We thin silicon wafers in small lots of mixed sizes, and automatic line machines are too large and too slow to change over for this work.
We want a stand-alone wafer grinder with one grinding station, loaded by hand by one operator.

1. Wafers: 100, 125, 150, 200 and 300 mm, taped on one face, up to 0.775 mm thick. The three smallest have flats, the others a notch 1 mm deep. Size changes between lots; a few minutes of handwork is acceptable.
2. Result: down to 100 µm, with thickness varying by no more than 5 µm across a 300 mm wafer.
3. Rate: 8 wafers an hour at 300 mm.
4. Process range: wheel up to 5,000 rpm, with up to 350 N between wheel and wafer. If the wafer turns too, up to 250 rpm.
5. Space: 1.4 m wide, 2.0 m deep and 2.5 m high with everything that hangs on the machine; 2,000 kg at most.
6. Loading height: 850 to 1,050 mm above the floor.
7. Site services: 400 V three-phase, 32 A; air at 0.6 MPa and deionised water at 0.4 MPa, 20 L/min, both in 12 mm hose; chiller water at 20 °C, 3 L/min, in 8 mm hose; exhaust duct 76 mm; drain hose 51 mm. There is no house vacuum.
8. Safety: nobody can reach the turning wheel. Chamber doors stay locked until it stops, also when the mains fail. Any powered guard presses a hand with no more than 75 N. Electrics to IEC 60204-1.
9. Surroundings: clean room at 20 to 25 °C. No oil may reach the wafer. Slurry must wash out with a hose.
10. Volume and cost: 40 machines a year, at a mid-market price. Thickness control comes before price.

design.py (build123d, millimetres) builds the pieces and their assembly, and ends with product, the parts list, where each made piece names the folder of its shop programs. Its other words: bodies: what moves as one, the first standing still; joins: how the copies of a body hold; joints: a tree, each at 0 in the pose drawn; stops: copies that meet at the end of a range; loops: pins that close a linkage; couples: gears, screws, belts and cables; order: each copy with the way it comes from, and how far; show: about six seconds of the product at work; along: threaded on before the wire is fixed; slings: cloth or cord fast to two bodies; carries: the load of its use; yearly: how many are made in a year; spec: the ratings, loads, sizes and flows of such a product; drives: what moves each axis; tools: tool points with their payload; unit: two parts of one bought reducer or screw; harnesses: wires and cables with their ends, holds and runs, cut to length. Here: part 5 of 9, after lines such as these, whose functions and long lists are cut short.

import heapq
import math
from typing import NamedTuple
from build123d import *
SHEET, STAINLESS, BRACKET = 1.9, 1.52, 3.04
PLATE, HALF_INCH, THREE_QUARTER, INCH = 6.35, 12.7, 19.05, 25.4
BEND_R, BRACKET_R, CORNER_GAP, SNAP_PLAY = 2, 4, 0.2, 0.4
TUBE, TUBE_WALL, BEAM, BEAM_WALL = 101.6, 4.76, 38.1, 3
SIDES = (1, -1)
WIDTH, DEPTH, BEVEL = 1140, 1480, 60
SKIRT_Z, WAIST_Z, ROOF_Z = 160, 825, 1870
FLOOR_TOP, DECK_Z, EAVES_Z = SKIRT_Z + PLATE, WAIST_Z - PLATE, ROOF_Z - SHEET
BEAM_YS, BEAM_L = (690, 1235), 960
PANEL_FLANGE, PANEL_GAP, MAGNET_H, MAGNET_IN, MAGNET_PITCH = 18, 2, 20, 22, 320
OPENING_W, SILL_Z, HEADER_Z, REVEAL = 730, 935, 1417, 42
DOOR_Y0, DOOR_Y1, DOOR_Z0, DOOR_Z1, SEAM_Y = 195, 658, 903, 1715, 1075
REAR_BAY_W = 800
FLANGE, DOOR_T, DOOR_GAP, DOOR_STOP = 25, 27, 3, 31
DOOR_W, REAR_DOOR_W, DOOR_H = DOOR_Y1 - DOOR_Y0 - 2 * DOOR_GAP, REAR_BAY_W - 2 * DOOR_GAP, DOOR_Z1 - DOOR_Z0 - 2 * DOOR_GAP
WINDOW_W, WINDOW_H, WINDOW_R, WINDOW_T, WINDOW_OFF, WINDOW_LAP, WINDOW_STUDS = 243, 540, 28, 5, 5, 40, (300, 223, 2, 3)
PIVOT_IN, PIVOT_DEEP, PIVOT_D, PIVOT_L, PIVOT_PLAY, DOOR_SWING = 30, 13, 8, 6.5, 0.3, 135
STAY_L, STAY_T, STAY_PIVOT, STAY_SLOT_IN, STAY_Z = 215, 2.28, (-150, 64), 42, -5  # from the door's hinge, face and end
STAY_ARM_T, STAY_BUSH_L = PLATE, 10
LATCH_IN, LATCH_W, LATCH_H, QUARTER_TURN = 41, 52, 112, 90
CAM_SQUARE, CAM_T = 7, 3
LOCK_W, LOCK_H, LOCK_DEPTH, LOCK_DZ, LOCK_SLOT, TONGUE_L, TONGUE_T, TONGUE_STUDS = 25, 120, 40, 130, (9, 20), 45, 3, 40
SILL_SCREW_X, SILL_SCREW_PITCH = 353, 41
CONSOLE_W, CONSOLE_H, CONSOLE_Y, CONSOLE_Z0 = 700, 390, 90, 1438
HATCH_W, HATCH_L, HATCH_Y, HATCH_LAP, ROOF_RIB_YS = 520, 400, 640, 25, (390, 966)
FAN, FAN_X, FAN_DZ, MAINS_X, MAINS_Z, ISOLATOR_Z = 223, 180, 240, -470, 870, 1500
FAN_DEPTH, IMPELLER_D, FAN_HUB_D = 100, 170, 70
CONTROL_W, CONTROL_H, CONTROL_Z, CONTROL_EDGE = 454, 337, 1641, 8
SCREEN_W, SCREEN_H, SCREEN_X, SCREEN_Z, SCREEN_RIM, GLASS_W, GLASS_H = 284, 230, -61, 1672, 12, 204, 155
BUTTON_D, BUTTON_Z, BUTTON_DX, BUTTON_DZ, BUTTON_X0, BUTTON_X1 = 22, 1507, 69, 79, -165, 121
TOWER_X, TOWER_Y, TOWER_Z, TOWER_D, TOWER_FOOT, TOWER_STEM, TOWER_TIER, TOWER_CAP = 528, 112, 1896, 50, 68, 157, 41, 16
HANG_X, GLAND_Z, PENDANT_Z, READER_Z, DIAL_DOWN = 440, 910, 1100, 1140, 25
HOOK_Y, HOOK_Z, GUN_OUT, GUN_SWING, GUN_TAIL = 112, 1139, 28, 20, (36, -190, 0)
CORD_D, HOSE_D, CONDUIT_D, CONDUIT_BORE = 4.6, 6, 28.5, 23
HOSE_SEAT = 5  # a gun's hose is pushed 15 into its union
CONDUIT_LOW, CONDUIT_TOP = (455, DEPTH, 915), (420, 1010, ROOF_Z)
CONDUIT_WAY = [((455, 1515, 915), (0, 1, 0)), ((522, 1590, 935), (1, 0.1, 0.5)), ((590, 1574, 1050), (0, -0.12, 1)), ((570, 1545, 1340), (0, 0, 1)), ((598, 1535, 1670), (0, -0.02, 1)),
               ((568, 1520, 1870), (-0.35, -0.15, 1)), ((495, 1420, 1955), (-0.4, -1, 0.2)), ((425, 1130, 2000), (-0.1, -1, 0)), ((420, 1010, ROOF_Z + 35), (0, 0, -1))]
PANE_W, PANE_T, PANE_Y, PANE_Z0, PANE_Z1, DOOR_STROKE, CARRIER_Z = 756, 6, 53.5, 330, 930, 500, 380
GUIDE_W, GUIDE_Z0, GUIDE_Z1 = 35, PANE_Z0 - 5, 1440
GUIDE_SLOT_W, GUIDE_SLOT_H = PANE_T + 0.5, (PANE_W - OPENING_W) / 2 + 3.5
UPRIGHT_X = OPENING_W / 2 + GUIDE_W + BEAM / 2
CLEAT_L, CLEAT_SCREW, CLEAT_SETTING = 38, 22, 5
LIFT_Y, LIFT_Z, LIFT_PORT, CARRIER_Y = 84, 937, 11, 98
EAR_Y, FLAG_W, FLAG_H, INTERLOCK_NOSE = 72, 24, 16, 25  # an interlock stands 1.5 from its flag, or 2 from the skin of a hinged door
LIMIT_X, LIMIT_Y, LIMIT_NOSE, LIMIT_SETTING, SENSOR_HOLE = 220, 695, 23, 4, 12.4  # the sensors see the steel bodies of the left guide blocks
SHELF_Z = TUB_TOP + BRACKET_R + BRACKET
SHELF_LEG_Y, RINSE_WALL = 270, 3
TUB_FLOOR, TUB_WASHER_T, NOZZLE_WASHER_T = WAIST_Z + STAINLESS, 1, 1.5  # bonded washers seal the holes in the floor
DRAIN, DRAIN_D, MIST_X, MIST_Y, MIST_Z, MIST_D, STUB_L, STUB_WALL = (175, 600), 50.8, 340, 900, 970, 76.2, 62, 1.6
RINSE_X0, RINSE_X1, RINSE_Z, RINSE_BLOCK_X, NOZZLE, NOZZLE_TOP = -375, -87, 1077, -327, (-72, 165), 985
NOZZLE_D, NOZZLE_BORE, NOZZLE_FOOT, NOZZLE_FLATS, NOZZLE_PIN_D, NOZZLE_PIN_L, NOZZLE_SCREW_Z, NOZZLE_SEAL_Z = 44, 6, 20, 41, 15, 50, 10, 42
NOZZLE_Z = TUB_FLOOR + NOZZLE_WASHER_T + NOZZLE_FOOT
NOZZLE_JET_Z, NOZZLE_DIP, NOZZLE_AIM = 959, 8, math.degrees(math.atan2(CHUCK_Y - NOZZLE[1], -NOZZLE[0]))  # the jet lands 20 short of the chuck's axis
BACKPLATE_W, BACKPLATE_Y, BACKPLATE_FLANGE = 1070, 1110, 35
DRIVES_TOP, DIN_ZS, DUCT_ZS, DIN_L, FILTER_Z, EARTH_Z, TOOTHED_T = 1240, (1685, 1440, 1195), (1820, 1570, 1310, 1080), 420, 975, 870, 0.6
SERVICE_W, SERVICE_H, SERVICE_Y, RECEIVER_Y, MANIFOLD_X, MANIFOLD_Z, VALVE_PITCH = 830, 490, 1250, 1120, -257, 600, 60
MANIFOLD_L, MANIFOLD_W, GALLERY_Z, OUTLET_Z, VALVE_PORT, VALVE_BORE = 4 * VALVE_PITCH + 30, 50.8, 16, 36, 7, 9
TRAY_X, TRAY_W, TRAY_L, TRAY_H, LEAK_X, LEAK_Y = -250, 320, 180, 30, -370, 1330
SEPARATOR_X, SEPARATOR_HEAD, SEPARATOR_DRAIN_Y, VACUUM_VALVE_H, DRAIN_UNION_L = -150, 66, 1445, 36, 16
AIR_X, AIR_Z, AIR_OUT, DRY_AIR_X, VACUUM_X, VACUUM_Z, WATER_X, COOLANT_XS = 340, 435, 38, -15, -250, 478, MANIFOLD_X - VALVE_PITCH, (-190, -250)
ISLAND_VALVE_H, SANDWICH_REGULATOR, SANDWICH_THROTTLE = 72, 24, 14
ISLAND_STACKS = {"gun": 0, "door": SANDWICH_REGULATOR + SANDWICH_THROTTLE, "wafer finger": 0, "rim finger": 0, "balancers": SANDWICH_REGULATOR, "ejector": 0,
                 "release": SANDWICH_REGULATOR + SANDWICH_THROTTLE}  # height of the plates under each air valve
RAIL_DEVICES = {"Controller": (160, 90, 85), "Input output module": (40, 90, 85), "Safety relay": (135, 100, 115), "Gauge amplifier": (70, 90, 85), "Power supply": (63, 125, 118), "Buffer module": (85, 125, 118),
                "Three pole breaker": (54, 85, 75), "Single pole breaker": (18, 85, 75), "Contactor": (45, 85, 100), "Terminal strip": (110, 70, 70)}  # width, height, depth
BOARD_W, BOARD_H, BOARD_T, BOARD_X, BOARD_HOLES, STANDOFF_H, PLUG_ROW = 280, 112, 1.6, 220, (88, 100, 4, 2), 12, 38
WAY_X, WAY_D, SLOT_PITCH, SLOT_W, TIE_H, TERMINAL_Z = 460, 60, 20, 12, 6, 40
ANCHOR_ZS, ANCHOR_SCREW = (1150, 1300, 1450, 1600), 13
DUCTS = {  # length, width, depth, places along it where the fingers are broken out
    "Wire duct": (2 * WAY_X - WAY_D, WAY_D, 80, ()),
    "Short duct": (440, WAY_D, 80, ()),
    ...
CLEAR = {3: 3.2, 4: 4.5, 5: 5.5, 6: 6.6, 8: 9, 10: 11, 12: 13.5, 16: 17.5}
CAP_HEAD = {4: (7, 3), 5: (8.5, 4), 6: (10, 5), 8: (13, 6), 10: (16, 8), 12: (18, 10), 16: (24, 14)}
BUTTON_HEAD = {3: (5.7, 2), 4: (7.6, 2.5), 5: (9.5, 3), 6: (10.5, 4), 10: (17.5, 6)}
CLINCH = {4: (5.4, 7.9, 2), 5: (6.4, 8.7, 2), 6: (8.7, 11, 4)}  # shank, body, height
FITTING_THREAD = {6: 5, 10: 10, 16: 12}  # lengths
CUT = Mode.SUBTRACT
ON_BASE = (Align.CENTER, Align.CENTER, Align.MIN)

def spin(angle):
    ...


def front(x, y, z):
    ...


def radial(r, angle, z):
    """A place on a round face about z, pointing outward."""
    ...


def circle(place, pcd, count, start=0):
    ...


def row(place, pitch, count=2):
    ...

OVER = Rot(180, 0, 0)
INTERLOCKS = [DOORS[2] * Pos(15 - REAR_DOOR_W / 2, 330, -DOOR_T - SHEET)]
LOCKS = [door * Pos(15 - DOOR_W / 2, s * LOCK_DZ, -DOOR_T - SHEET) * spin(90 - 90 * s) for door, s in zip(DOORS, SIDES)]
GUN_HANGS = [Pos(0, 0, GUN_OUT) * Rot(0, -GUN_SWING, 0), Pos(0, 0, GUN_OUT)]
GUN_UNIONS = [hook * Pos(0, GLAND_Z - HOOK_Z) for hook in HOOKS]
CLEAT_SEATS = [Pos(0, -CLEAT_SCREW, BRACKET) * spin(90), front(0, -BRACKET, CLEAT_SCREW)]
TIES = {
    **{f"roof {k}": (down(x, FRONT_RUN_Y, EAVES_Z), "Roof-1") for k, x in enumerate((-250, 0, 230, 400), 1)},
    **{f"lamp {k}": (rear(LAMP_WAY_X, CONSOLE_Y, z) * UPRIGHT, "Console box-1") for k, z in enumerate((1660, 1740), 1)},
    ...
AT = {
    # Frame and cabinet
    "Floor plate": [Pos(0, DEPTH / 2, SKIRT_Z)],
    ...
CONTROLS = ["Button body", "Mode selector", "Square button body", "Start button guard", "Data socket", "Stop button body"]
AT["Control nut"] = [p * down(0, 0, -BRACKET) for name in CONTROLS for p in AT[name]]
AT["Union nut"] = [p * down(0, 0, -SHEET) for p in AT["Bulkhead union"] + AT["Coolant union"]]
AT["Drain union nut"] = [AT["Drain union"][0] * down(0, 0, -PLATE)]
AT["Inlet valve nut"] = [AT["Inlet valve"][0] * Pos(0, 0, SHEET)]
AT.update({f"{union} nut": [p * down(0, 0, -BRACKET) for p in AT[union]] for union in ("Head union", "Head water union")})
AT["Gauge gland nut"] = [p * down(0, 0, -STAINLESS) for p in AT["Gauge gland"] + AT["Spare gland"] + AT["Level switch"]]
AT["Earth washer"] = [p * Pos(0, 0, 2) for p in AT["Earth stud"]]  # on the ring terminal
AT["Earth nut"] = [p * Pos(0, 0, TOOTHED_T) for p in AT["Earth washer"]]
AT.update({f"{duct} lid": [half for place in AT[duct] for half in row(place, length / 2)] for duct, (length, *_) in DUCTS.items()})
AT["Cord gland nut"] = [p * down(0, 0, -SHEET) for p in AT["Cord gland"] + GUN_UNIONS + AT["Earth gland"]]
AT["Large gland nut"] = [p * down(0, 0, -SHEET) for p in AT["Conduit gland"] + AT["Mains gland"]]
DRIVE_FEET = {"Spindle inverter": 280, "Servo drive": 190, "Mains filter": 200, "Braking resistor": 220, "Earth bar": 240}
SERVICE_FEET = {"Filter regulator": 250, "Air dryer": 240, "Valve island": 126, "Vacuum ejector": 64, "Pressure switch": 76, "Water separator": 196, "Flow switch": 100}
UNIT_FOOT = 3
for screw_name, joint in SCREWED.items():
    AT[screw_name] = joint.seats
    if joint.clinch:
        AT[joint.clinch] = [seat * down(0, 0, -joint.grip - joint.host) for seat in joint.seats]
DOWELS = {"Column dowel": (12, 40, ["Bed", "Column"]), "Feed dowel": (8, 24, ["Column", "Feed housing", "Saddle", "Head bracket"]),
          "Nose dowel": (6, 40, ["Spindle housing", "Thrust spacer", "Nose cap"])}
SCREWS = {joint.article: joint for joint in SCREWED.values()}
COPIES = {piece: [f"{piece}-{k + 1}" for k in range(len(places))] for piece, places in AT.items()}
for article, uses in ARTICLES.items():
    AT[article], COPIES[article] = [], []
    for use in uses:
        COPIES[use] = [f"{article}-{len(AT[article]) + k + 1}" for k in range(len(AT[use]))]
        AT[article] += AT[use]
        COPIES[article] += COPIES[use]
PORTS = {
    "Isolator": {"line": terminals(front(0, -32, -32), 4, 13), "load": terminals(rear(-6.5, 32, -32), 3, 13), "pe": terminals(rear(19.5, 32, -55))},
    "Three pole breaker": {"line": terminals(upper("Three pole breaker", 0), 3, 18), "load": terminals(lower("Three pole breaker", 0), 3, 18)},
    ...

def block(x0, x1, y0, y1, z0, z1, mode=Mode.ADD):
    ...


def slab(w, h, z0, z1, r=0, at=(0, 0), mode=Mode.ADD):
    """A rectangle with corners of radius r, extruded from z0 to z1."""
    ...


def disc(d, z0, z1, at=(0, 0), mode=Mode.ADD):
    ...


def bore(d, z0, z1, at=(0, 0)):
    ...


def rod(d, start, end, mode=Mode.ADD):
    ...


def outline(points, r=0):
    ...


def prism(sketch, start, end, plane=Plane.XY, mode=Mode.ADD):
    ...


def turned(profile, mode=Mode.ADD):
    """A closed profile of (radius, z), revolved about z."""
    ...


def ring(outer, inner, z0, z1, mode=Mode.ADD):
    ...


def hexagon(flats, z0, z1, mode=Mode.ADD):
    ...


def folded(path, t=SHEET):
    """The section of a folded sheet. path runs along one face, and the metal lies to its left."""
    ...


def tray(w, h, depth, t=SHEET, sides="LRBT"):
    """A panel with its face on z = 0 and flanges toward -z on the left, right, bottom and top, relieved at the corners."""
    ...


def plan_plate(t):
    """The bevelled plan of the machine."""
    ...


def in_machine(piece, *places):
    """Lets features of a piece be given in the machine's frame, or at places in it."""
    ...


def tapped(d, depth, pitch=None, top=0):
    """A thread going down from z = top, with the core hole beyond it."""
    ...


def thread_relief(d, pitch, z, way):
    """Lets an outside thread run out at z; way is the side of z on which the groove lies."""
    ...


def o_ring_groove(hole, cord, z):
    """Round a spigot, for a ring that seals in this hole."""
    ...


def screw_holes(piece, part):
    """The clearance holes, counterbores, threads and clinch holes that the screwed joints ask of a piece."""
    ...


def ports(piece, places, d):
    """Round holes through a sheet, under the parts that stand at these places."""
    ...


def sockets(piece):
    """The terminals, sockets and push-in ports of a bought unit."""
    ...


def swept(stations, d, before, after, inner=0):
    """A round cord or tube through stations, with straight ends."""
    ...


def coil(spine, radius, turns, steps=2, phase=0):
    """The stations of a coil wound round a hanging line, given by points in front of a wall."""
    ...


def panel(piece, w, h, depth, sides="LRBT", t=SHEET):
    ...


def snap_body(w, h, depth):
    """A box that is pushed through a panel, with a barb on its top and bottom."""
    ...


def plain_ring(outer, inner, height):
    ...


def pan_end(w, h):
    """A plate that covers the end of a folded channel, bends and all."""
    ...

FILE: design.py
def make_shelf_leg():
    """Takes the weight of a hand on the shelf, which would bend the tub's wall"""
    return plain_ring(HALF_INCH, HALF_INCH - 2 * RINSE_WALL, SHELF_Z - BRACKET - TUB_FLOOR)


def make_pipe_block():
    with BuildPart() as p:
        slab(28, 36, 0, 31)
        rod(12.8, (-14, 0, RINSE_Z - SHELF_Z), (14, 0, RINSE_Z - SHELF_Z), CUT)
        bore(5, RINSE_Z - SHELF_Z, 31)  # M5
        screw_holes("Pipe block", p)
    return p.part


def make_rinse_pipe():
    return plain_ring(HALF_INCH, HALF_INCH - 2 * RINSE_WALL, RINSE_X1 - 8 - RINSE_X0)


def make_rinse_union():
    with BuildPart() as p:
        hexagon(19, -12, 4)
        disc(15, 4, 16)
        bore(HALF_INCH, -12, 0)
        bore(8, 0, 16)
    return p.part


def make_rinse_nozzle():
    with BuildPart() as p:
        turned([(0, -37), (4, -37), (7.5, -30), (7.5, -22), (6, -22), (6, -10), (8, -10), (8, 10), (0, 10)])
        rod(18, (-22, 0, 0), (-4, 0, 0))
        rod(HALF_INCH, (-22, 0, 0), (-8, 0, 0), CUT)
        rod(6, (-8, 0, 0), (2, 0, 0), CUT)
        bore(3, -37, 0)
    return p.part


def make_nozzle_stem():
    """Screwed through the tub into the deck, it presses the sealing washer and carries the nozzle"""
    pin, top = NOZZLE_PIN_D / 2 - 0.05, NOZZLE_FOOT + NOZZLE_PIN_L
    with BuildPart() as p:
        turned([(0, -18), (7, -18), (8, -17), (8, 0), (NOZZLE_D / 2, 0), (NOZZLE_D / 2, NOZZLE_FOOT), (pin, NOZZLE_FOOT), (pin, top - 1), (pin - 1, top), (0, top)])
        thread_relief(16, 1.5, 0, -1)
        ring(NOZZLE_PIN_D, NOZZLE_PIN_D - 2, NOZZLE_FOOT + NOZZLE_SCREW_Z - 3, NOZZLE_FOOT + NOZZLE_SCREW_Z + 3, CUT)  # takes the set screw
        o_ring_groove(NOZZLE_PIN_D, 1.5, NOZZLE_FOOT + NOZZLE_SEAL_Z)
        bore(NOZZLE_BORE, -18, top)
        with Locations(OVER):
            tapped(10, FITTING_THREAD[10] + 2, 1, 18)
        with GridLocations(NOZZLE_FLATS + 10, 0, 2, 1):
            slab(10, NOZZLE_D, 0, NOZZLE_FOOT, mode=CUT)  # spanner flats
    return p.part


def make_chuck_nozzle():
    """Turns on its stem to be aimed. Its jet slants down onto the middle of the turning chuck and washes it outward."""
    top, jet = NOZZLE_TOP - NOZZLE_Z, NOZZLE_JET_Z - NOZZLE_Z
    with BuildPart() as p:
        turned([(NOZZLE_PIN_D / 2 + 1, 0), (NOZZLE_D / 2, 0), (NOZZLE_D / 2, top - 18), (12, top), (0, top), (0, NOZZLE_PIN_D / 2 + 1)])
        bore(NOZZLE_PIN_D, 0, NOZZLE_PIN_L + 2)
        turned([(0, 0), (NOZZLE_BORE / 2, 0), (NOZZLE_BORE / 2, jet + 6), (0, jet + 6 + 0.3 * NOZZLE_BORE)], CUT)
        with Locations(radial(0, 0, jet) * Rot(NOZZLE_DIP, 0, 0)):
            bore(3, 0, NOZZLE_D)
        with Locations(radial(0, -90, NOZZLE_SCREW_Z)):
            bore(5, 0, NOZZLE_D)  # M5
    return p.part


# ---------------------------------------------------------------- front door

def make_door_guide():
    with BuildPart() as p:
        block(0, GUIDE_W, -9.5, 9.5, 0, GUIDE_Z1 - GUIDE_Z0)
        block(0, GUIDE_SLOT_H, -GUIDE_SLOT_W / 2, GUIDE_SLOT_W / 2, 0, GUIDE_Z1 - GUIDE_Z0, CUT)
        screw_holes("Door guide", p)
    return p.part


def make_door_pane():
    with BuildPart() as p:
        slab(PANE_W, PANE_Z1 - PANE_Z0, 0, PANE_T, 5, (0, (PANE_Z1 - PANE_Z0) / 2))
        screw_holes("Door pane", p)
    return p.part


def make_door_top_seal():
    with BuildPart() as p:
        slab(OPENING_W - 4, PANE_T + 4, -8, CONSOLE_Z0 - DOOR_STROKE - PANE_Z1)
        fillet(p.edges().filter_by(Axis.X).group_by(Axis.Z)[-1], 4)
        slab(OPENING_W, PANE_T, -8, 0, mode=CUT)
    return p.part


def make_door_carrier():
    """Angle on the pane's lower edge; its ears pass behind the guides to the cylinder rods."""
    back, reach = PANE_Y + PANE_T / 2, UPRIGHT_X + 16
    with BuildPart() as p:
        prism(folded([(CARRIER_Y - back, BRACKET), (0, BRACKET), (0, -40)], BRACKET), -reach, reach, Plane.YZ)
        for s in SIDES:
            block(s * (OPENING_W / 2 - 5), s * reach, 0, EAR_Y - back, -40, BRACKET, CUT)
            bore(CLEAR[10], 0, BRACKET, (s * UPRIGHT_X, LIFT_Y - back))
        screw_holes("Door carrier", p)
    return p.part


def make_door_flag():
    """Faces an interlock when the front door is shut"""
    with BuildPart() as p:
        slab(FLAG_W, FLAG_H, 0, STAINLESS, 3)
    return p.part


def make_upright_cleat():
    """Ties a door upright to the deck; its slots let the upright be set plumb"""
    with BuildPart() as slot:
        with BuildSketch():
            SlotCenterToCenter(CLEAT_SETTING, CLEAR[8])
        extrude(amount=-BRACKET)
    with BuildPart() as p:
        prism(folded([(-CLEAT_L, 0), (0, 0), (0, CLEAT_L)], BRACKET), -BEAM / 2, BEAM / 2, Plane.YZ)
        with Locations(*CLEAT_SEATS):
            add(slot.part, mode=CUT)
    return p.part


def make_lift_bracket():
    with BuildPart() as p:
        block(-BEAM / 2, BEAM / 2, PANE_Y + THREE_QUARTER / 2 - LIFT_Y, 18, 0, HALF_INCH)
        bore(22.5, 0, HALF_INCH)
        screw_holes("Lift bracket", p)
    return p.part


def make_lift_cylinder():
    """Its end lock holds the shut door without air or power, and lets go only under pressure at the upper port."""
    with BuildPart() as p:
        disc(22, -22, 0)
        disc(27, 0, DOOR_STROKE + 70)
        for z in (0, DOOR_STROKE + 48):
            disc(30, z, z + 22)  # end caps
        rod(18, (0, 0, DOOR_STROKE + 59), (0, -34, DOOR_STROKE + 59))  # end lock
        bore(25, 28, DOOR_STROKE + 48)
        bore(10.1, -22, 28)
        sockets("Lift cylinder")
        for port, z in zip(PORTS["Lift cylinder"].values(), (28, DOOR_STROKE + 48)):
            with Locations(port.place):
                bore(4, -6, 2)
            bore(3, port.place.position.Z, z, (0, 9.5))
    return p.part


def make_lift_rod():
    piston = LIFT_Z + 38 - CARRIER_Z
    with BuildPart() as p:
        disc(10, 0, piston)
        disc(24.9, piston, piston + 20)
    return p.part


# ---------------------------------------------------------------- hood

def front_post(piece, right):
    face = (WIDTH - OPENING_W) / 2
    with BuildPart() as p:
        prism(folded([(DOOR_T, DOOR_Y0 + DOOR_STOP), (DOOR_T, DOOR_Y0), (0, DOOR_Y0), (0, BEVEL), (BEVEL, 0), (face, 0), (face, REVEAL)]), 0, EAVES_Z - WAIST_Z)
        if right:
            mirror(about=Plane.YZ, mode=Mode.REPLACE)
        ports(piece, AT["Cord gland"] + GUN_UNIONS, 16.4)
        with in_machine(piece, *LOCKS):
            slab(*LOCK_SLOT, 0, SHEET, 2, mode=CUT)
        screw_holes(piece, p)
    return p.part


def make_left_front_post():
    return front_post("Left front post", False)


def make_right_front_post():
    return front_post("Right front post", True)


def rear_post(piece, right):
    face, side = (WIDTH - REAR_BAY_W) / 2, SEAM_Y - DEPTH
    with BuildPart() as p:
        prism(folded([(face + DOOR_STOP, -DOOR_T)] * right + [(face, -DOOR_T), (face, 0), (BEVEL, 0), (0, -BEVEL), (0, side), (FLANGE, side)]), 0, EAVES_Z - WAIST_Z)
        if right:
            mirror(about=Plane.YZ, mode=Mode.REPLACE)
        ports(piece, AT["Conduit gland"] + AT["Mains gland"], 32.4)
        ports(piece, AT["Earth gland"], 16.4)
        ports(piece, INTERLOCKS + AT["Isolator"], SENSOR_HOLE)
        screw_holes(piece, p)
    return p.part


def make_left_rear_post():
    return rear_post("Left rear post", False)


def make_right_rear_post():
    return rear_post("Right rear post", True)


def make_header():
    with BuildPart() as p:
        tray(OPENING_W, EAVES_Z - HEADER_Z, FLANGE)
        with in_machine("Header", *AT["Control plate"]):
            slab(CONTROL_W - 4 * CONTROL_EDGE, CONTROL_H - 4 * CONTROL_EDGE, -SHEET, 0, 6, mode=CUT)
        screw_holes("Header", p)
    return p.part


def make_console_box():
    """Keeps mist from the back of the controls; the front door shuts against its underside."""
    with BuildPart() as p:
        tray(CONSOLE_W, CONSOLE_H, CONSOLE_Y - SHEET)
        ports("Console box", AT["Console grommet"], 40)
        screw_holes("Console box", p)
    return p.part


def make_front_sill():
    return panel("Front sill", OPENING_W - 1, SILL_Z - WAIST_Z, REVEAL, "BT")


def make_sill_cleat():
    with BuildPart() as p:
        slab(OPENING_W - 2 * SILL_SCREW_X, SILL_SCREW_PITCH + 30, 0, PLATE)
        screw_holes("Sill cleat", p)
    return p.part


def make_side_lintel():
    return panel("Side lintel", DOOR_Y1 - DOOR_Y0, EAVES_Z - DOOR_Z1, FLANGE)


def make_side_sill():
    return panel("Side sill", DOOR_Y1 - DOOR_Y0, DOOR_Z0 - WAIST_Z, FLANGE)


def make_hood_side():
    return panel("Hood side", SEAM_Y - DOOR_Y1, EAVES_Z - WAIST_Z, FLANGE)


def make_rear_lintel():
    return panel("Rear lintel", REAR_BAY_W, EAVES_Z - DOOR_Z1, FLANGE)


def make_rear_sill():
    return panel("Rear sill", REAR_BAY_W, DOOR_Z0 - WAIST_Z, FLANGE)


def make_roof_rib():
    return panel("Roof rib", BEAM_L, 30, PANEL_FLANGE, "BT")


def make_roof():
    with BuildPart() as p:
        plan_plate(SHEET)
        slab(HATCH_W, HATCH_L, 0, SHEET, 15, (0, HATCH_Y - DEPTH / 2), CUT)
        ports("Roof", [Pos(MIST_X, MIST_Y, ROOF_Z)], MIST_D + 0.2)
        ports("Roof", AT["Conduit gland"][1:], 32.4)
        ports("Roof", [Pos(TOWER_X, TOWER_Y, ROOF_Z)], 14)
        ports("Roof", [seat * Pos(0, 0, -PLATE) for seat in AT["Hatch screw"]], CLEAR[6])
        screw_holes("Roof", p)
    return p.part


def make_hatch_frame():
    """A kerb that stiffens the roof round the hatch and takes its screws"""
    with BuildPart() as p:
        slab(HATCH_W + 2 * HATCH_LAP, HATCH_L + 2 * HATCH_LAP, 0, PLATE, 10)
        slab(HATCH_W, HATCH_L, 0, PLATE, 15, mode=CUT)
        screw_holes("Hatch frame", p)
    return p.part


def make_roof_hatch():
    with BuildPart() as p:
        slab(HATCH_W + 2 * HATCH_LAP, HATCH_L + 2 * HATCH_LAP, 0, SHEET, 10)
        screw_holes("Roof hatch", p)
    return p.part


def door_leaf(w):
    tray(w, DOOR_H, DOOR_T)
    bore(BUTTON_D + 0.4, -SHEET, 0, (LATCH_IN - w / 2, 0))
    rod(PIVOT_D + 0.2, (w / 2 - PIVOT_IN, -DOOR_H / 2, -PIVOT_DEEP), (w / 2 - PIVOT_IN, DOOR_H / 2, -PIVOT_DEEP), CUT)


def make_side_door():
    with BuildPart() as p:
        door_leaf(DOOR_W)
        slab(WINDOW_W, WINDOW_H, -SHEET, 0, WINDOW_R, (WINDOW_OFF, 0), CUT)
    return p.part


def make_rear_door():
    with BuildPart() as p:
        door_leaf(REAR_DOOR_W)
        with Locations((FAN_X, -FAN_DZ), (-FAN_X, FAN_DZ)):
            slab(FAN + SNAP_PLAY, FAN + SNAP_PLAY, -SHEET, 0, mode=CUT)
    return p.part


def window_blank(t, holes):
    slab(WINDOW_W + 2 * WINDOW_LAP, WINDOW_H + WINDOW_LAP, 0, t, WINDOW_R)
    with GridLocations(*WINDOW_STUDS):
        bore(holes, 0, t)


def make_window():
    with BuildPart() as p:
        window_blank(WINDOW_T, CLEAR[8])  # the pane has room to grow
    return p.part


def make_window_frame():
    with BuildPart() as p:
        window_blank(SHEET, CLEAR[5])
        slab(WINDOW_W, WINDOW_H, 0, SHEET, WINDOW_R, mode=CUT)
    return p.part


def flanged_bush(length):
    with BuildPart() as p:
        disc(14, 0, DOOR_GAP - PIVOT_PLAY)
        disc(PIVOT_D, 0, length)
        bore(5.2, 0, length)
    return p.part


def make_pivot_bush():
    return flanged_bush(PIVOT_L)


def make_stay_bush():
    return flanged_bush(STAY_BUSH_L)


def door_seal(w):
    """Foam strip 12 x 4 round the door's edge, squeezed in the gap"""
    with BuildPart() as p:
        slab(w + 8, DOOR_H + 8, -24, -12, 4)
        slab(w, DOOR_H, -24, -12, mode=CUT)
        rod(16, (w / 2 - PIVOT_IN, -DOOR_H, -PIVOT_DEEP), (w / 2 - PIVOT_IN, DOOR_H, -PIVOT_DEEP), CUT)
    return p.part


def make_stay_lug():
    """Welded on the flange of the door's frame"""
    root, step, ledge = 8 - STAY_PIVOT[1], DOOR_T + 4 - STAY_PIVOT[1], SHEET - STAY_Z
    with BuildPart() as p:
        prism(outline([(root, ledge), (step, ledge), (step, 0), (10, 0), (10, 22), (root, 22)], 2), -HALF_INCH / 2, HALF_INCH / 2, Plane.YZ)
        screw_holes("Stay lug", p)
    return p.part


def make_stay_arm():
    with BuildPart() as p:
        with BuildSketch(), Locations((STAY_L / 2, 0)):
            SlotCenterToCenter(STAY_L, 20)
        extrude(amount=STAY_ARM_T)
        bore(PIVOT_D + 0.2, 0, STAY_ARM_T)
        screw_holes("Stay arm", p)
    return p.part


def slider_x(swing):
    """Where the stay's slider stands along the door."""
    pivot = Vector(STAY_PIVOT[0], STAY_PIVOT[1] - PIVOT_DEEP).rotate(Axis.Z, -swing)
    return pivot.X - math.sqrt(STAY_L**2 - (pivot.Y + PIVOT_DEEP - STAY_SLOT_IN) ** 2)


def make_stay_track():
    """The end of its slot stops the open door"""
    shut, wide_open = slider_x(0) - 2, slider_x(DOOR_SWING) - 0.1
    with BuildPart() as p:
        prism(folded([(STAY_SLOT_IN + 10, 0), (0, 0), (0, -25)], STAY_T), shut - 14, wide_open + 20, Plane.YZ)
        with BuildSketch(), Locations(((shut + wide_open) / 2, STAY_SLOT_IN - SHEET)):
            SlotCenterToCenter(wide_open - shut, PIVOT_D + 0.2)
        extrude(amount=-STAY_T, mode=CUT)
    return p.part


def make_latch_body():
    with BuildPart() as p:
        slab(LATCH_W, LATCH_H, 0, 3, 8)
        disc(BUTTON_D, -22, 0)
        bore(10.1, -22, 3)
        block(-2, 7.5, -2, 7.5, -12.1, -7.9, CUT)  # lets the spindle make a quarter turn
    return p.part


def make_latch_handle():
    seat = -DOOR_T - SHEET
    with BuildPart() as p:
        slab(22, LATCH_H - 16, 3.1, 7, 6)
        disc(10, seat, 4)
        slab(CAM_SQUARE, CAM_SQUARE, seat - CAM_T + 0.2, seat)  # turns the cam
        bore(5.2, seat - CAM_T, seat)
        block(0, 7, -2, 2, -12, -8)
        with Locations((0, -34)):
            ring(15, 13.5, 6, 7, CUT)  # lock cylinder
            slab(1.8, 8, 4, 7, mode=CUT)
        screw_holes("Latch handle", p)
    return p.part


def make_latch_cam():
    with BuildPart() as p:
        slab(44, 18, 0, CAM_T, 5, (-13, 0))
        slab(CAM_SQUARE + 0.1, CAM_SQUARE + 0.1, 0, CAM_T, mode=CUT)
        for s in SIDES:
            prism(outline([(s * 2, 0), (s * 9, 0), (s * 9, 2)]), -35, -10, Plane.YZ, CUT)  # ramps that draw the door onto its stop
        screw_holes("Latch cam", p)
    return p.part


def make_guard_lock():
    """Holds the door's tongue until the wheel stands still, and whenever the power is off"""
    with BuildPart() as p:
        slab(LOCK_W, LOCK_H, -LOCK_DEPTH, 0, 3)
        slab(*LOCK_SLOT, DOOR_T - TONGUE_L - 4, 0, mode=CUT)
        screw_holes("Guard lock", p)
    return p.part


def make_lock_tongue():
    with BuildPart() as p:
        slab(20, TONGUE_STUDS + 16, 0, TONGUE_T, 3)
        slab(TONGUE_T, 14, 0, TONGUE_L)
        slab(TONGUE_T, 7, TONGUE_L - 13, TONGUE_L - 5, mode=CUT)  # takes the lock's bolt
        with GridLocations(0, TONGUE_STUDS, 1, 2):
            bore(CLEAR[6], 0, TONGUE_T)
    return p.part


def make_tongue_nut():
    with BuildPart() as p:
        hexagon(8, 0, 4.7)
        disc(7.5, 4.7, 6.2)  # nylon insert
        bore(5, 0, 6.2)
    return p.part


def filter_unit(depth):
    with BuildPart() as p:
        snap_body(FAN, FAN, depth)
        slab(FAN + 24, FAN + 24, 0, 6, 6)
        slab(FAN - 4, FAN - 4, -depth, 2, mode=CUT)
        with GridLocations(0, 10, 1, 21):
            slab(FAN - 10, 6, 2, 6, mode=CUT)
    return p.part


def make_filter_fan():
    """The impeller runs between the louvres and a finger guard"""
    with BuildPart() as p:
        add(filter_unit(FAN_DEPTH))
        slab(FAN, FAN, -FAN_DEPTH, 3 - FAN_DEPTH)
        for d in range(FAN_HUB_D + 20, IMPELLER_D + 1, 20):
            ring(d, d - 14, -FAN_DEPTH, 3 - FAN_DEPTH, CUT)
        with PolarLocations(0, 2, 45, 180):
            slab(IMPELLER_D + 6, 6, -FAN_DEPTH, 3 - FAN_DEPTH)  # struts
        ring(IMPELLER_D + 10, IMPELLER_D + 4, -FAN_DEPTH, 55 - FAN_DEPTH)
        disc(FAN_HUB_D, -FAN_DEPTH, 50 - FAN_DEPTH)
        with Locations(*(blade * Rot(35, 0, 0) for blade in circle(Pos(0, 0, 30 - FAN_DEPTH), 0, 5))):
            block(15, IMPELLER_D / 2 - 2, -26, 26, -1, 1)
    return p.part


def make_chamber_lamp():
    with BuildPart() as p:
        slab(500, 36, 0, 30)
        fillet(p.edges().filter_by(Axis.X).group_by(Axis.Z)[-1], 14)
        slab(540, 24, 0, 2)
        screw_holes("Chamber lamp", p)
    return p.part


# ---------------------------------------------------------------- controls

def make_control_plate():
    with BuildPart() as p:
        slab(CONTROL_W, CONTROL_H, 0, BRACKET, 6)
        slab(SCREEN_W - 2 * SCREEN_RIM + 1, SCREEN_H - 2 * SCREEN_RIM + 1, 0, BRACKET, 2, (SCREEN_X, SCREEN_Z - CONTROL_Z), CUT)
        ports("Control plate", [place for name in CONTROLS for place in AT[name]], BUTTON_D + 0.4)  # IEC 60947-5-1 holes of 22
        screw_holes("Control plate", p)
    return p.part


def make_touch_panel():
    with BuildPart() as p:
        slab(SCREEN_W, SCREEN_H, 0, 9, 10)
        chamfer(p.edges().group_by(Axis.Z)[-1], 2)
        slab(SCREEN_W - 26, SCREEN_H - 26, 8, 9, 4, mode=CUT)
        slab(GLASS_W, GLASS_H, 6, 9, mode=CUT)
        slab(SCREEN_W - 2 * SCREEN_RIM, SCREEN_H - 2 * SCREEN_RIM, -40, 0, 3)
        sockets("Touch panel")
        screw_holes("Touch panel", p)
    return p.part


def make_touch_glass():
    with BuildPart() as p:
        slab(GLASS_W, GLASS_H, 6, 7.5)
    return p.part


def control_neck():
    """Threaded neck and contact block of a 22 mm control."""
    disc(BUTTON_D, -18, 0)
    slab(15, 15, -48, -18)
    sockets("Button body")


def make_button_body():
    with BuildPart() as p:
        control_neck()
        turned([(0, 0), (15, 0), (15, 8), (14, 11), (0, 11)])
    return p.part


def button_cap(d, z0, z1):
    with BuildPart() as p:
        disc(d, z0, z1)
        fillet(p.edges().sort_by(Axis.Z)[-1], 3)
    return p.part


def make_mode_selector():
    with BuildPart() as p:
        control_neck()
        turned([(0, 0), (15, 0), (15, 8), (13, 12), (0, 12)])
        with Locations(spin(45)):
            slab(8, 32, 12, 26, 3)
    return p.part


def make_square_button_body():
    with BuildPart() as p:
        control_neck()
        slab(28, 34, 0, 14, 2, (0, -2))
        slab(22, 22, 6, 14, mode=CUT)
    return p.part


def make_square_button():
    with BuildPart() as p:
        slab(18, 18, 6, 13, 2)
    return p.part


def make_start_button_guard():
    with BuildPart() as p:
        control_neck()
        turned([(0, 0), (22, 0), (24, 28), (22, 28), (20, 14), (0, 14)])
    return p.part


def make_data_socket():
    with BuildPart() as p:
        control_neck()
        turned([(0, 0), (15, 0), (15, 6), (12, 9), (0, 9)])
        slab(7, 14, 0, 4, 2, (6, -18))  # tab of the dust cap
    return p.part


def make_stop_button_body():
    with BuildPart() as p:
        control_neck()
        turned([(0, 0), (24, 0), (24, 3), (15, 4), (15, 14), (0, 14)])
    return p.part


def make_stop_button():
    with BuildPart() as p:
        turned([(0, 14), (11, 14), (11, 24), (20, 26), (20, 34), (17, 38), (9, 40), (0, 40.5)])
    return p.part


def make_isolator():
    with BuildPart() as p:
        slab(64, 64, -75, -SHEET, 4)
        bore(10.1, -30, 0)
        block(-2, 7.5, -2, 7.5, -12.1, -7.9, CUT)
        screw_holes("Isolator", p)
    return p.part


def make_isolator_shaft():
    with BuildPart() as p:
        disc(10, -30, 1)
        slab(6, 6, 1, 14)
        block(0, 7, -2, 2, -12, -8)
    return p.part


def make_isolator_handle():
    with BuildPart() as p:
        disc(50, 1, 10)
        slab(14, 56, 10, 32, 5)
        slab(5.96, 5.96, 1, 14, mode=CUT)
    return p.part


# ---------------------------------------------------------------- accessories

def make_tower_bracket():
    with BuildPart() as p:
        tray(TOWER_FOOT + 4, TOWER_FOOT, TOWER_Z - ROOF_Z, BRACKET)
        bore(14, -BRACKET, 0)
        screw_holes("Tower bracket", p)
    return p.part


def make_tower_base():
    """Foot with the knuckle on which the tower folds for transport."""
    with BuildPart() as p:
        slab(TOWER_FOOT + 4, TOWER_FOOT, 0, 4, 5)
        turned([(0, 4), (19, 4), (17, 16), (17, 50), (11, 58), (11, 84), (0, 84)])
        rod(30, (-20, 0, 36), (20, 0, 36))
        bore(10, 0, 84)
        screw_holes("Tower base", p)
    return p.part


def make_tower_pole():
    with BuildPart() as p:
        ring(19, 10, 84, 99)
    return p.part


def make_tower_body():
    with BuildPart() as p:
        turned([(0, 99 - TOWER_STEM), (10, 99 - TOWER_STEM), (11, -38), (TOWER_D / 2 - 3, -36), (TOWER_D / 2, -32), (TOWER_D / 2, 0), (0, 0)])
    return p.part


def make_tower_tier():
    with BuildPart() as p:
        disc(TOWER_D, 0, TOWER_TIER)
        chamfer(p.edges().filter_by(GeomType.CIRCLE), 0.8)
    return p.part


def make_pendant_holder():
    """Steel plate for the pendant's magnets, with a lip over it."""
    with BuildPart() as p:
        prism(folded([(-55, 0), (96, 0), (96, 24)], BRACKET), -25, 25, Plane.YZ)
        screw_holes("Pendant holder", p)
    return p.part


def make_pendant():
    half = [(36, -68), (36, -30), (33, -15), (33, 10), (38, 25), (38, 68)]
    with BuildPart() as p:
        prism(outline(half + [(-x, y) for x, y in reversed(half)], 10), 0, 36)
        fillet(p.edges().group_by(Axis.Z)[-1], 4)
        slab(56, 50, 35, 36, 4, (0, 36), CUT)
        with Locations(*row(Pos(0, 28), 33)):
            disc(15, 35, 46)  # axis and step selectors
            slab(4, 14, 46, 51)
        rod(14, (-42, 38, 18), (0, 38, 18))  # enabling button
        with Locations(front(0, -68, 18)):
            Cone(9, 4.5, 58, align=ON_BASE)
            bore(CORD_D, 48, 58)
        bore(8.1, 20, 36, (0, -DIAL_DOWN))
        with in_machine("Pendant", *AT["Pendant magnet"]):
            bore(20.1, 0, 3)
    return p.part


def make_pendant_magnet():
    with BuildPart() as p:
        disc(20, 0, 3)
    return p.part


def make_pendant_dial():
    with BuildPart() as p:
        turned([(0, 20), (4, 20), (4, 36.2), (29, 36.2), (29, 41), (23, 45), (22, 56), (20, 58), (0, 58)])
        disc(8, 58, 72, (-14, -2))
        with PolarLocations(27, 20):
            slab(5, 0.6, 40.5, 46, mode=CUT)  # ticks
    return p.part


def make_pendant_cord():
    loop = coil([(-28, -85, 28), (-58, -150, 28), (-68, -250, 28), (-35, -308, 28), (0, -255, 28), (2, -160, 28), (-2, -80, 42)], 10, 44)
    return swept([((0, PENDANT_Z - GLAND_Z - 126, BRACKET + 18), (0, -1, 0)), ((-17, -5, 26), (-0.2, -1, 0)), ((-26, -62, 20), (-0.2, -1, 0)), *loop,
                  ((0, -45, 56), (0, 1, 0.1)), ((0, 0, 26), (0, 0, -1))], CORD_D, 10, 37)


def make_reader_cradle():
    with BuildPart() as p:
        block(-40, 40, -5, 18, 0, 105)
        fillet(p.edges().filter_by(Axis.Y).group_by(Axis.Z)[-1], 18)
        fillet(p.edges().group_by(Axis.Y)[0].filter_by_position(Axis.Z, 1, 110), 8)
        slab(92, 42, 0, 4, 12, (0, -1))
        block(-18, 18, -5, 18, 52, 105, CUT)
        screw_holes("Reader cradle", p)
    return p.part


def make_barcode_reader():
    head = [(14, 62, 30), (26, 70, 36), (65, 64, 36), (100, 50, 28), (114, 34, 16)]  # out from the wall, width, height
    grip = [(24, 80, 15, 21), (-20, 90, 14, 18), (-70, 103, 15, 19), (-92, 106, 18, 27), (-100, 108, 13, 20)]  # height, out, half width, half depth
    with BuildPart() as p:
        for out, w, h in head:
            with BuildSketch(Plane.XY.offset(out)), Locations((0, 18 + h / 2)):
                RectangleRounded(w, h, 0.4 * h)
        loft(ruled=True)
        for y, out, a, b in grip:
            with BuildSketch(Plane.XZ.offset(-y)), Locations((0, out)):
                Ellipse(a, b)
        loft(ruled=True)
        slab(10, 22, 64, 78, 3, (0, -16))  # trigger
        rod(11, (0, -98, 114), (0, -114, 114))
        rod(CORD_D, (0, -104, 114), (0, -114, 114), CUT)
        slab(46, 16, 14, 17, 4, (0, 33), CUT)  # window
    return p.part


def make_reader_cord():
    loop = coil([(-12, -32, 122), (-22, -100, 122), (-5, -152, 95), (32, -140, 62), (50, -80, 42), (58, -22, 38)], 9, 34)
    return swept([((0, READER_Z - GLAND_Z - 114, 114), (0, -1, 0)), ((-4, 0, 116), (0, -1, 0.1)), *loop, ((32, 2, 52), (-1, 0, 0)), ((0, 0, 26), (0, 0, -1))], CORD_D, 10, 37)


def make_gun_hook():
    with BuildPart() as p:
        slab(38, 32, 0, 4, 8)
        block(-2, 2, -30, 0, 0, 6)
        rod(4, (0, -28, 4), (0, -28, GUN_OUT + 10))
        block(-2, 2, -30, -22, GUN_OUT + 8, GUN_OUT + 12)
        screw_holes("Gun hook", p)
    return p.part


def make_spray_gun():
    with BuildPart() as p:
        rod(26, (-34, -82, 0), (26, -56, 0))
        fillet(p.edges().filter_by(GeomType.CIRCLE), 5)
        rod(14, (20, -58.6, 0), (52, -44.7, 0))  # nozzle
        rod(25, (-14, -78, 0), (22.6, -160, 0))  # handle
        rod(13, (20, -154.2, 0), GUN_TAIL)
        rod(HOSE_D, (20, -154.2, 0), GUN_TAIL, CUT)
        rod(9, (16, -62, 0), (50, -144, 0))  # trigger
        with Locations((0, -35.4)):
            Torus(12, 2.5)
        rod(4, (0, -47.4, 0), (0, -62, 0))
    return p.part


def gun_hose(hang, bottom, turns):
    """Recoil hose that hangs doubled between the gun and its gland."""
    tail, spine = (hang * Pos(*GUN_TAIL)).position, [(50, -320, 46), (50, bottom, 46)]
    falling = coil(spine, 36, turns, 3, 0)
    rising = [(point, -way) for point, way in reversed(coil(spine, 36, turns, 3, 130))]
    return swept([(tail, tail - (hang * Pos(20, -154.2)).position), ((50, -265, 68), (-0.2, -1, 0.2)), *falling, ((50, bottom - 55, 22), (1, 0, 0.4)), *rising,
                  ((8, -280, 30), (-0.2, 1, 0.6)), ((0, -250, 52), (0, 1, 0.1)), ((0, GLAND_Z - HOOK_Z, 26), (0, 0, -1))], HOSE_D, 10, 26 - HOSE_SEAT)


def make_air_hose():
    return gun_hose(GUN_HANGS[0], -605, 4)


def make_water_hose():
    return gun_hose(GUN_HANGS[1], -565, 4)


def gland(thread, size, height, passage=0):
    with BuildPart() as p:
        disc(thread, -11, 0)
        hexagon(size, 0, 4)
        turned([(0, 4), (size / 2, 4), (size / 2, height - 6), (size / 2 - 3, height), (0, height)])
        if passage:
            bore(passage, -11, height)
    return p.part


def make_gun_union():
    with BuildPart() as p:
        add(gland(16, 22, 20, 4))
        bore(HOSE_D, HOSE_SEAT, 20)
    return p.part


def make_conduit_gland():
    with BuildPart() as p:
        add(gland(32, 40, 35, CONDUIT_BORE))
        bore(CONDUIT_D, 15, 35)
    return p.part

def make_conduit():
    """Carries the cables of spindle and feed motor from the electrical cabinet over the roof."""
    return swept([(Vector(point) - Vector(CONDUIT_LOW), direction) for point, direction in CONDUIT_WAY], CONDUIT_D, 20, 20, CONDUIT_BORE)


# ---------------------------------------------------------------- electrical cabinet

def make_backplate():
    with BuildPart() as p:
        tray(BACKPLATE_W, EAVES_Z - WAIST_Z, BACKPLATE_FLANGE, BRACKET)
        ports("Backplate", AT["Plate grommet"][:1], 50)
        ports("Backplate", AT["Board standoff"], 4.2)
        screw_holes("Backplate", p)
    return p.part


def drive_case(piece, w, depth, fins=0):
    h = DRIVE_FEET[piece] - 20
    with BuildPart() as p:
        slab(w, h + 36, 0, UNIT_FOOT)
        slab(w, h, 0, depth, 3)
        if fins:
            slab(w - 16, 30, depth - 1, depth, 2, (0, h / 2 - 30), CUT)  # keypad
            with GridLocations(8, 0, fins + 1, 1):
                slab(6, h, 6, 26, mode=CUT)  # air ways of the heat sink
        sockets(piece)
        screw_holes(piece, p)
    return p.part


def make_device_rail():
    half = [(13.5, 0), (13.5, 6.5), (17.5, 6.5), (17.5, 7.5), (12.5, 7.5), (12.5, 1)]  # EN 60715 top hat 35 x 7.5
    with BuildPart() as p:
        prism(outline(half + [(-y, z) for y, z in reversed(half)]), -DIN_L / 2, DIN_L / 2, Plane.YZ)
        screw_holes("Device rail", p)
    return p.part


def rail_device(piece):
    """A case that snaps on the rail, stepped at top and bottom for its terminals."""
    w, h, depth = RAIL_DEVICES[piece]
    with BuildPart() as p:
        slab(w, h, 4, depth - 18)
        slab(w, h / 2, 4, depth)
        if "breaker" in piece:
            slab(w - 4, 7, depth, depth + 9, 2, (0, 6))  # toggle
        elif piece == "Terminal strip":
            with GridLocations(5, 0, w // 5 - 1, 1):
                slab(0.6, h / 2, depth - 2, depth, mode=CUT)
        else:
            slab(w - 14, 12, depth - 1, depth, 2, (0, h / 8), CUT)  # window of the status lamps
        slab(w, 35.1, 6.45, 7.5, mode=CUT)
        slab(w, 34, 4, 7.5, mode=CUT)
        sockets(piece)
    return p.part


def make_interface_board():
    """Fuses and switches the 24 V loads, and isolates the sensors from the controller."""
    with BuildPart() as p:
        slab(BOARD_W, BOARD_H, 0, BOARD_T)
        screw_holes("Interface board", p)
    return p.part


def slotted_duct(piece):
    length, width, depth, gaps = DUCTS[piece]
    half = [(width / 2 - inset, z) for inset, z in ((0, 0), (0, depth - 1.5), (2.6, depth - 1.5), (2.6, depth - 4), (2, depth - 4), (2, 2))]
    with BuildPart() as p:
        prism(outline(half + [(-y, z) for y, z in reversed(half)]), -length / 2, length / 2, Plane.YZ)
        with GridLocations(SLOT_PITCH, 0, length // SLOT_PITCH - 2, 1):
            slab(SLOT_W, width, 10, depth, mode=CUT)
        for x in gaps:
            slab(WAY_D, width, 2, depth, at=(x, 0), mode=CUT)
        screw_holes(piece, p)
    return p.part


def duct_lid(duct):
    """Two lengths cover a duct, so that each passes the door."""
    length, width, depth, _ = DUCTS[duct]
    half = [(width / 2 - inset, depth - drop) for inset, drop in ((0, 0), (0, 1.5), (2.6, 1.5), (2.6, 4), (2.1, 4), (2.6, 6.5), (3.8, 6.5), (3.8, 1.5))]
    with BuildPart() as p:
        prism(outline(half + [(-y, z) for y, z in reversed(half)]), 1 - length / 4, length / 4 - 1, Plane.YZ)
    return p.part


def grommet(hole, sheet):
    r = hole / 2
    with BuildPart() as p:
        turned([(r - 2, 2), (r + 3, 2), (r + 4, 0), (r, 0), (r, -sheet), (r + 1, -sheet), (r - 1, -sheet - 3), (r - 2, -sheet - 3), (r - 3, -sheet), (r - 3, 0)])
    return p.part


def tie_bridge():
    slab(10, 8, 2, TIE_H)
    slab(6, 8, 2, TIE_H - 1.8, mode=CUT)


def make_tie_mount():
    with BuildPart() as p:
        slab(25, 25, 0, 2, 2)
        tie_bridge()
    return p.part


def make_tie_anchor():
    with BuildPart() as p:
        slab(16, ANCHOR_SCREW + 16, 0, 2, 3, (0, ANCHOR_SCREW / 2))
        tie_bridge()
        screw_holes("Tie anchor", p)
    return p.part


# ---------------------------------------------------------------- air, vacuum and water

def make_service_plate():
    with BuildPart() as p:
        tray(SERVICE_W, SERVICE_H, BACKPLATE_FLANGE, BRACKET)
        ports("Service plate", AT["Plate grommet"][1:], 50)
        screw_holes("Service plate", p)
    return p.part


def make_air_receiver():
    with BuildPart() as p:
        rod(160, (-260, 0, 100), (260, 0, 100))
        fillet(p.edges().filter_by(GeomType.CIRCLE), 45)
        rod(26, (-272, 0, 100), (272, 0, 100))
        with GridLocations(300, 0, 2, 1):
            slab(40, 210, 0, 4)
            slab(6, 110, 0, 50)
        sockets("Air receiver")
        screw_holes("Air receiver", p)
    return p.part


def service_unit(piece, boxes, bowls=(), dial=None):
    """A unit on its wall foot. boxes: width, height, depth and centre; bowls: diameter, x, bottom, top and distance from the wall."""
    with BuildPart() as p:
        slab(24, SERVICE_FEET[piece] + 16, 0, UNIT_FOOT, 3)
        for w, h, depth, at in boxes:
            slab(w, h, 0, depth, 3, at)
        for d, x, y0, y1, out in bowls:
            rod(d, (x, y0, out), (x, y1, out))
        if dial:
            with Locations(dial):
                disc(40, 0, 18)
                bore(35, 16, 18)
        sockets(piece)
        screw_holes(piece, p)
    return p.part


def make_filter_regulator():
    bowls = [(52, -32, -105, 3, AIR_OUT), (52, 32, -85, 3, AIR_OUT), (40, -32, 47, 105, AIR_OUT)]  # filter, mist separator, knob
    return service_unit("Filter regulator", [(130, 45, 70, (0, 25))], bowls, (-32, 25, 70))


def make_air_dryer():
    return service_unit("Air dryer", [(70, 44, 70, (0, -88))], [(60, 0, -66, 105, AIR_OUT)])


def make_valve_island():
    """The valves of door, balancers and release stand on regulators; throttles meter the door's exhaust both ways, and the release air."""
    return service_unit("Valve island", [(200, 90, 46, (0, 0)), *((18, 76, ISLAND_VALVE_H + plates, (20 * k - 60, 0)) for k, plates in enumerate(ISLAND_STACKS.values()))])


def make_vacuum_ejector():
    return service_unit("Vacuum ejector", [(160, 42, 45, (0, 0))], [(24, -55, -50, -21, 24)])


def make_pressure_switch():
    return service_unit("Pressure switch", [(30, 30, 42, (0, 0))])


def make_water_separator():
    return service_unit("Water separator", [(100, 40, 100, (0, SEPARATOR_HEAD))], [(94, 0, -83, SEPARATOR_HEAD - 20, 52)])


def make_flow_switch():
    return service_unit("Flow switch", [(40, 60, 84, (0, 0))], [(24, 0, -40, 40, 22)])


def make_water_manifold():
    """One gallery feeds the gun and four face-mounted valves, each with its own outlet."""
    with BuildPart() as p:
        slab(MANIFOLD_L, MANIFOLD_W, 0, MANIFOLD_W)
        rod(12, (-MANIFOLD_L / 2, 0, GALLERY_Z), (MANIFOLD_L / 2, 0, GALLERY_Z), CUT)
        with in_machine("Water manifold", *AT["Manifold plug"], *AT["Inlet fitting"], *AT["Wheel water fitting"]):
            tapped(16, FITTING_THREAD[16] + 3, 1.5)
            bore(8.5, 0, -MANIFOLD_W / 2)
        with GridLocations(VALVE_PITCH, 0, 4, 1):
            bore(VALVE_BORE, GALLERY_Z, MANIFOLD_W, (-VALVE_PORT, 0))
            bore(VALVE_BORE, OUTLET_Z - 8, MANIFOLD_W, (VALVE_PORT, 0))
        with in_machine("Water manifold", *AT["Outlet fitting"]):
            tapped(10, FITTING_THREAD[10] + 2, 1)
            bore(6, 0, -MANIFOLD_W / 2)
        screw_holes("Water manifold", p)
    return p.part


def make_drip_tray():
    """Lies under manifold, flow switches and separator, and holds what leaks for the leak sensor. Its ends are welded on."""
    return panel("Drip tray", TRAY_W, TRAY_L, TRAY_H, "BT", STAINLESS)


def make_tray_end():
    with BuildPart() as p:
        pan_end(TRAY_L, TRAY_H)
    return p.part


def make_inlet_valve():
    """Stands in the rear wall, ahead of every water joint in the machine."""
    with BuildPart() as p:
        slab(40, 40, -50, 0, 3)
        block(20, 48, -15, 15, -45, -12)  # coil
        disc(BUTTON_D, 0, 24)
        bore(8, 0, 24)
        sockets("Inlet valve")
    return p.part


def make_vacuum_valve():
    """Shuts the separator off while flush water and release air enter the chuck's line through their check valves."""
    with BuildPart() as p:
        slab(80, 40, 0, VACUUM_VALVE_H, 3)
        block(-36, -8, 20, 52, 4, VACUUM_VALVE_H - 4)  # coil
        sockets("Vacuum valve")
        screw_holes("Vacuum valve", p)
    return p.part


def make_drain_union():
    """Takes the separator's water through the floor plate to the site's drain."""
    with BuildPart() as p:
        add(gland(22, 27, 18))
        disc(22, -DRAIN_UNION_L, 0)
        bore(5.5, -DRAIN_UNION_L, 18)
    return p.part


def make_leak_sensor():
    with BuildPart() as p:
        turned([(0, 0), (17, 0), (17, 2), (13, 2), (13, 12), (11, 14), (0, 14)])
        slab(34, 10, 0, 0.8, mode=CUT)  # water creeps in under the prism
    return p.part


def straight_fitting(piece, thread):
    d = PORTS[piece]["hose"].size
    with BuildPart() as p:
        disc(thread, -FITTING_THREAD[thread], 0)
        hexagon(max(thread + 4, d + 6), 0, 6)
        sockets(piece)
        bore(d * 2 / 3, -FITTING_THREAD[thread], 2)
    return p.part


def screw_plug(thread):
    with BuildPart() as p:
        disc(thread, -FITTING_THREAD[thread], 0)
        disc(thread + 5, 0, 3)
        hexagon(thread / 2, -2, 3, CUT)
    return p.part


def make_water_valve():
    with BuildPart() as p:
        slab(44, 36, 0, 12, 3)
        slab(24, 30, 12, 55, 4)
        slab(20, 22, 25, 50, 2, (0, -24))
        screw_holes("Water valve", p)
    return p.part


# ---------------------------------------------------------------- standard parts

def make_screw(article):
    joint = SCREWS[article]
    d = joint.d
    head, key = (BUTTON_HEAD if joint.button else CAP_HEAD)[d]
    height = 0.55 * d if joint.button else d
    crown = [(head / 2, 0.1 * d), (0.4 * head, 0.36 * d), (0.4 * d, height)] if joint.button else [(head / 2, 0.9 * d), (head / 2 - 0.1 * d, height)]
    with BuildPart() as p:
        turned([(0, -joint.length), (d / 2 - 0.5, -joint.length), (d / 2, 0.5 - joint.length), (d / 2, 0), (head / 2, 0), *crown, (0, height)])
        hexagon(key, 0.45 * height, height, CUT)
    return p.part


def make_set_screw(d, length):
    with BuildPart() as p:
        disc(d, -length, 0)
        chamfer(p.edges().sort_by(Axis.Z)[0], 0.6)
        hexagon(d / 2, -d / 2, 0, CUT)
    return p.part


def make_dowel(name):
    d, length, _ = DOWELS[name]
    with BuildPart() as p:
        disc(d, 0, length)
        chamfer(p.edges().filter_by(GeomType.CIRCLE), 0.5)
    return p.part


def make_o_ring(inner, cord):
    with BuildPart() as p:
        Torus((inner + cord) / 2, cord / 2)
    return p.part


def make_weld_stud():
    with BuildPart() as p:
        disc(6.5, 0, 1)
        disc(5, 1, 12)
    return p.part


def make_toothed_washer():
    with BuildPart() as p:
        ring(10, 5.3, 0, TOOTHED_T)
        with PolarLocations(5, 8):
            slab(2.4, 1.4, 0, TOOTHED_T, mode=CUT)
    return p.part


def make_nut(d, flats, height):
    with BuildPart() as p:
        hexagon(flats, 0, height)
        bore(d, 0, height)
    return p.part


def make_clinch_nut(d):
    shank, body, height = CLINCH[d]
    with BuildPart() as p:
        ring(body, d, 0, height)
        ring(shank, d, -0.9, 0)
    return p.part


def copies(name, shape):
    return [place * shape for place in AT[name]]


# ---------------------------------------------------------------- product

def names(*pieces):
    """All copies of these pieces; a name with its number stands for that copy alone."""
    return [copy for piece in pieces for copy in COPIES.get(piece) or some(*piece.rsplit("-", 1))]


def some(piece, *numbers):
    return [COPIES[piece][int(k) - 1] for k in numbers]


def place_of(copy):
    piece, _, number = copy.rpartition("-")
    return AT[piece][int(number) - 1]


def on_side(side, *pieces):
    return [copy for copy in names(*pieces) if side * place_of(copy).position.X > 0]


def mounts_on(*hosts):
    return [mount for mount, (_, host) in zip(names("Tie mount"), TIES.values()) if host in names(*hosts)]


def point(place, z=0):
    return [round(v, 4) for v in (place * Pos(0, 0, z)).position]


def axis(place):
    return [round(v, 6) for v in Plane(place).z_dir]


def between(piece, place):
    return AT[piece][0].inverse() * place


def male(d, pitch, z0, z1, place=Pos()):
    return {"male": True, "d": d, "pitch": pitch, "from": point(place, z0), "to": point(place, z1)}


def female(d, pitch, z0, z1, place=Pos()):
    return {**male(d, pitch, z0, z1, place), "male": False}
